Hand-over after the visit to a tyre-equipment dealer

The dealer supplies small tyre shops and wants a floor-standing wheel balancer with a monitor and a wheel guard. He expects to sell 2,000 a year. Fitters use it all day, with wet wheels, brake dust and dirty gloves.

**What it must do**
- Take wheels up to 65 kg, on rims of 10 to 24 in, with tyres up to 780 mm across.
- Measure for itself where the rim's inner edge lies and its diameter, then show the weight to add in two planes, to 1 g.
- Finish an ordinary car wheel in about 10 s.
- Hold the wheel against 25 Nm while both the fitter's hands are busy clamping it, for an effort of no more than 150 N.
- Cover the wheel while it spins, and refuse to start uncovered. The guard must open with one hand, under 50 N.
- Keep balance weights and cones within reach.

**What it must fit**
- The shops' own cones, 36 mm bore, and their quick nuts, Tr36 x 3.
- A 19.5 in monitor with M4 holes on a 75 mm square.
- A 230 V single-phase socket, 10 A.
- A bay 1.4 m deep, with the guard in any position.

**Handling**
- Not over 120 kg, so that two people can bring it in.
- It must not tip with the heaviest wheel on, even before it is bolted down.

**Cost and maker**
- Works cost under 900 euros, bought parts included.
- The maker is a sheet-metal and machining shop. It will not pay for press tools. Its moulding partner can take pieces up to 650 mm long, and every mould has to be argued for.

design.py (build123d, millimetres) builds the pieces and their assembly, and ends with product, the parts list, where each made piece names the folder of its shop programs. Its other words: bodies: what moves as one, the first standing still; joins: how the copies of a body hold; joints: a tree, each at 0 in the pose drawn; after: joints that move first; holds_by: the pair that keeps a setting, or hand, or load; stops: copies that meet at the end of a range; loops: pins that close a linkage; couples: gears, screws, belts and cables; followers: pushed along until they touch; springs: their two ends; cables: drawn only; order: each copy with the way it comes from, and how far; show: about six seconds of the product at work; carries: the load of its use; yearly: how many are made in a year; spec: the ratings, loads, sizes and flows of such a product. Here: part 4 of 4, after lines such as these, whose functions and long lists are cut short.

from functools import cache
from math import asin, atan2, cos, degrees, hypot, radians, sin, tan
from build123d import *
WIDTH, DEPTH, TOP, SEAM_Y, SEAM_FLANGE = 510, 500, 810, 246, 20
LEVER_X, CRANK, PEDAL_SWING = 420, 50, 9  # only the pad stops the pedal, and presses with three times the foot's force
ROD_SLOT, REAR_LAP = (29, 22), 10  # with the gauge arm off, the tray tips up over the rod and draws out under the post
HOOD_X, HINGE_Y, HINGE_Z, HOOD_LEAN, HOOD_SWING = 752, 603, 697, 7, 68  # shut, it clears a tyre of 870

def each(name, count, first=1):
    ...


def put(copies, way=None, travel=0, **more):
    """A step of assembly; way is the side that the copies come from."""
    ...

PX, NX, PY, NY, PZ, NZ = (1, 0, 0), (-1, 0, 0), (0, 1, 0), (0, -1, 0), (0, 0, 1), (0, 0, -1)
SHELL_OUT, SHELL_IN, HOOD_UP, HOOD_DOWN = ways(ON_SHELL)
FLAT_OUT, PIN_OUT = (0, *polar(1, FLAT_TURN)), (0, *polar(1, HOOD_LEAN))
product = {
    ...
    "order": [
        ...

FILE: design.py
        put("Hood spring-1", NX, 40), put("Hood box cover-1", PY, 40), put("Grommet-2", PY, 20), put(each("Cover screw", 2), NX, 15), put(each("Cover screw", 2, 3), PX, 15),
        {"group": "shells", "steps": [put("Hood shell-1"), put("Hood shell-2", HOOD_DOWN, 20), put(each("Seam washer", 4), HOOD_UP, 15), put(each("Seam screw", 4), HOOD_UP, 21),
                                      put(each("Seam washer", 4, 5), HOOD_DOWN, 15), put(each("Seam nut", 4), HOOD_DOWN, 10)]},
        {"group": "hood", "steps": [
            put("Hood tube-1"), put("Tube plug-1", NX, 20), put("@shells", SHELL_OUT, 60),
            *[put(each(name, 2, first), way, travel) for first, out, back in ((1, HOOD_UP, HOOD_DOWN), (3, HOOD_DOWN, HOOD_UP))
              for name, way, travel in (("Lug washer", out, 20), ("Lug screw", out, 65), ("Lug nut", back, 15))],
            put("Sonar bracket-1", PX, 20), put("Width sensor-1", NX, 20), put(each("Sonar screw", 2) + each("Tube screw", 2), PX, 20)]},
        put("@hood", PX, 90), put("Cross bolt-1", HOOD_DOWN, 50), put("Cross nut-1", path=[list(Vector(HOOD_UP) * 13.5), [-20, 0, 0], [0, -80, 0]]),
        put("Hatch-1", PY, 20), put(each("Hatch screw", 4), PY, 20),  # the cabinet is closed last, when all is wired and set
        put("Tray-1", turn={"at": [0, DEPTH, TOP], "axis": NX, "angle": 3.5}, path=[[0, 0, REAR_LAP + 2], [0, -540, 0]]), put("Tray screw-1", NX, 20), put("Tray screw-2", PX, 20),
        {"group": "arm", "steps": [put("Gauge arm-1"), put("Gauge buffer-1", NX, 20), put("Gauge head-1", PX, 20), put("Head screw-1", NX, 40)]},

        put("@arm", PX, 60), put("Arm screw-1", PX, 30), put("Arm set screw-1", FLAT_OUT, 30),
        put("Flange spring-1", PX, 100), put("Lid-1", PX, 70), put("Snap ring-1", PX, 40), put("Arbor-1", PX, 30), put("Draw screw-1", PX, 210),
    ],
    "show": [
        {"move": {"mains": 16}, "light": True, "seconds": 0.3}, {"move": {"pedal": PEDAL_SWING}, "seconds": 0.4}, {"move": {"pedal": 0}, "seconds": 0.3},
        {"move": {"distance": 150}, "seconds": 0.6}, {"move": {"diameter": 35}, "seconds": 0.4}, {"move": {"diameter": 0}, "seconds": 0.3}, {"move": {"distance": 0}, "seconds": 0.4},
        {"move": {"hood": HOOD_SWING}, "seconds": 1}, {"move": {"motor": -7560}, "seconds": 2, "steady": True}, {"move": {"hood": 0}, "seconds": 1},
    ],
    "carries": [{"on": ["Arbor-1"], "newtons": 640}],  # a 65 kg wheel; the cones and the quick nut that clamp it are loose accessories and are left off
    "spec": {"volts": 230, "watts": 400, "mates": [["Monitor plate-1", "VESA 75"]],
             "loads": [{"joint": "pedal", "newtons": 750}, {"joint": "hood", "newtons": 150}],
             "work": [{"drive": "pedal", "by": "foot", "out": "brake", "travel": 2.3, "newtons": 80000}]},
}
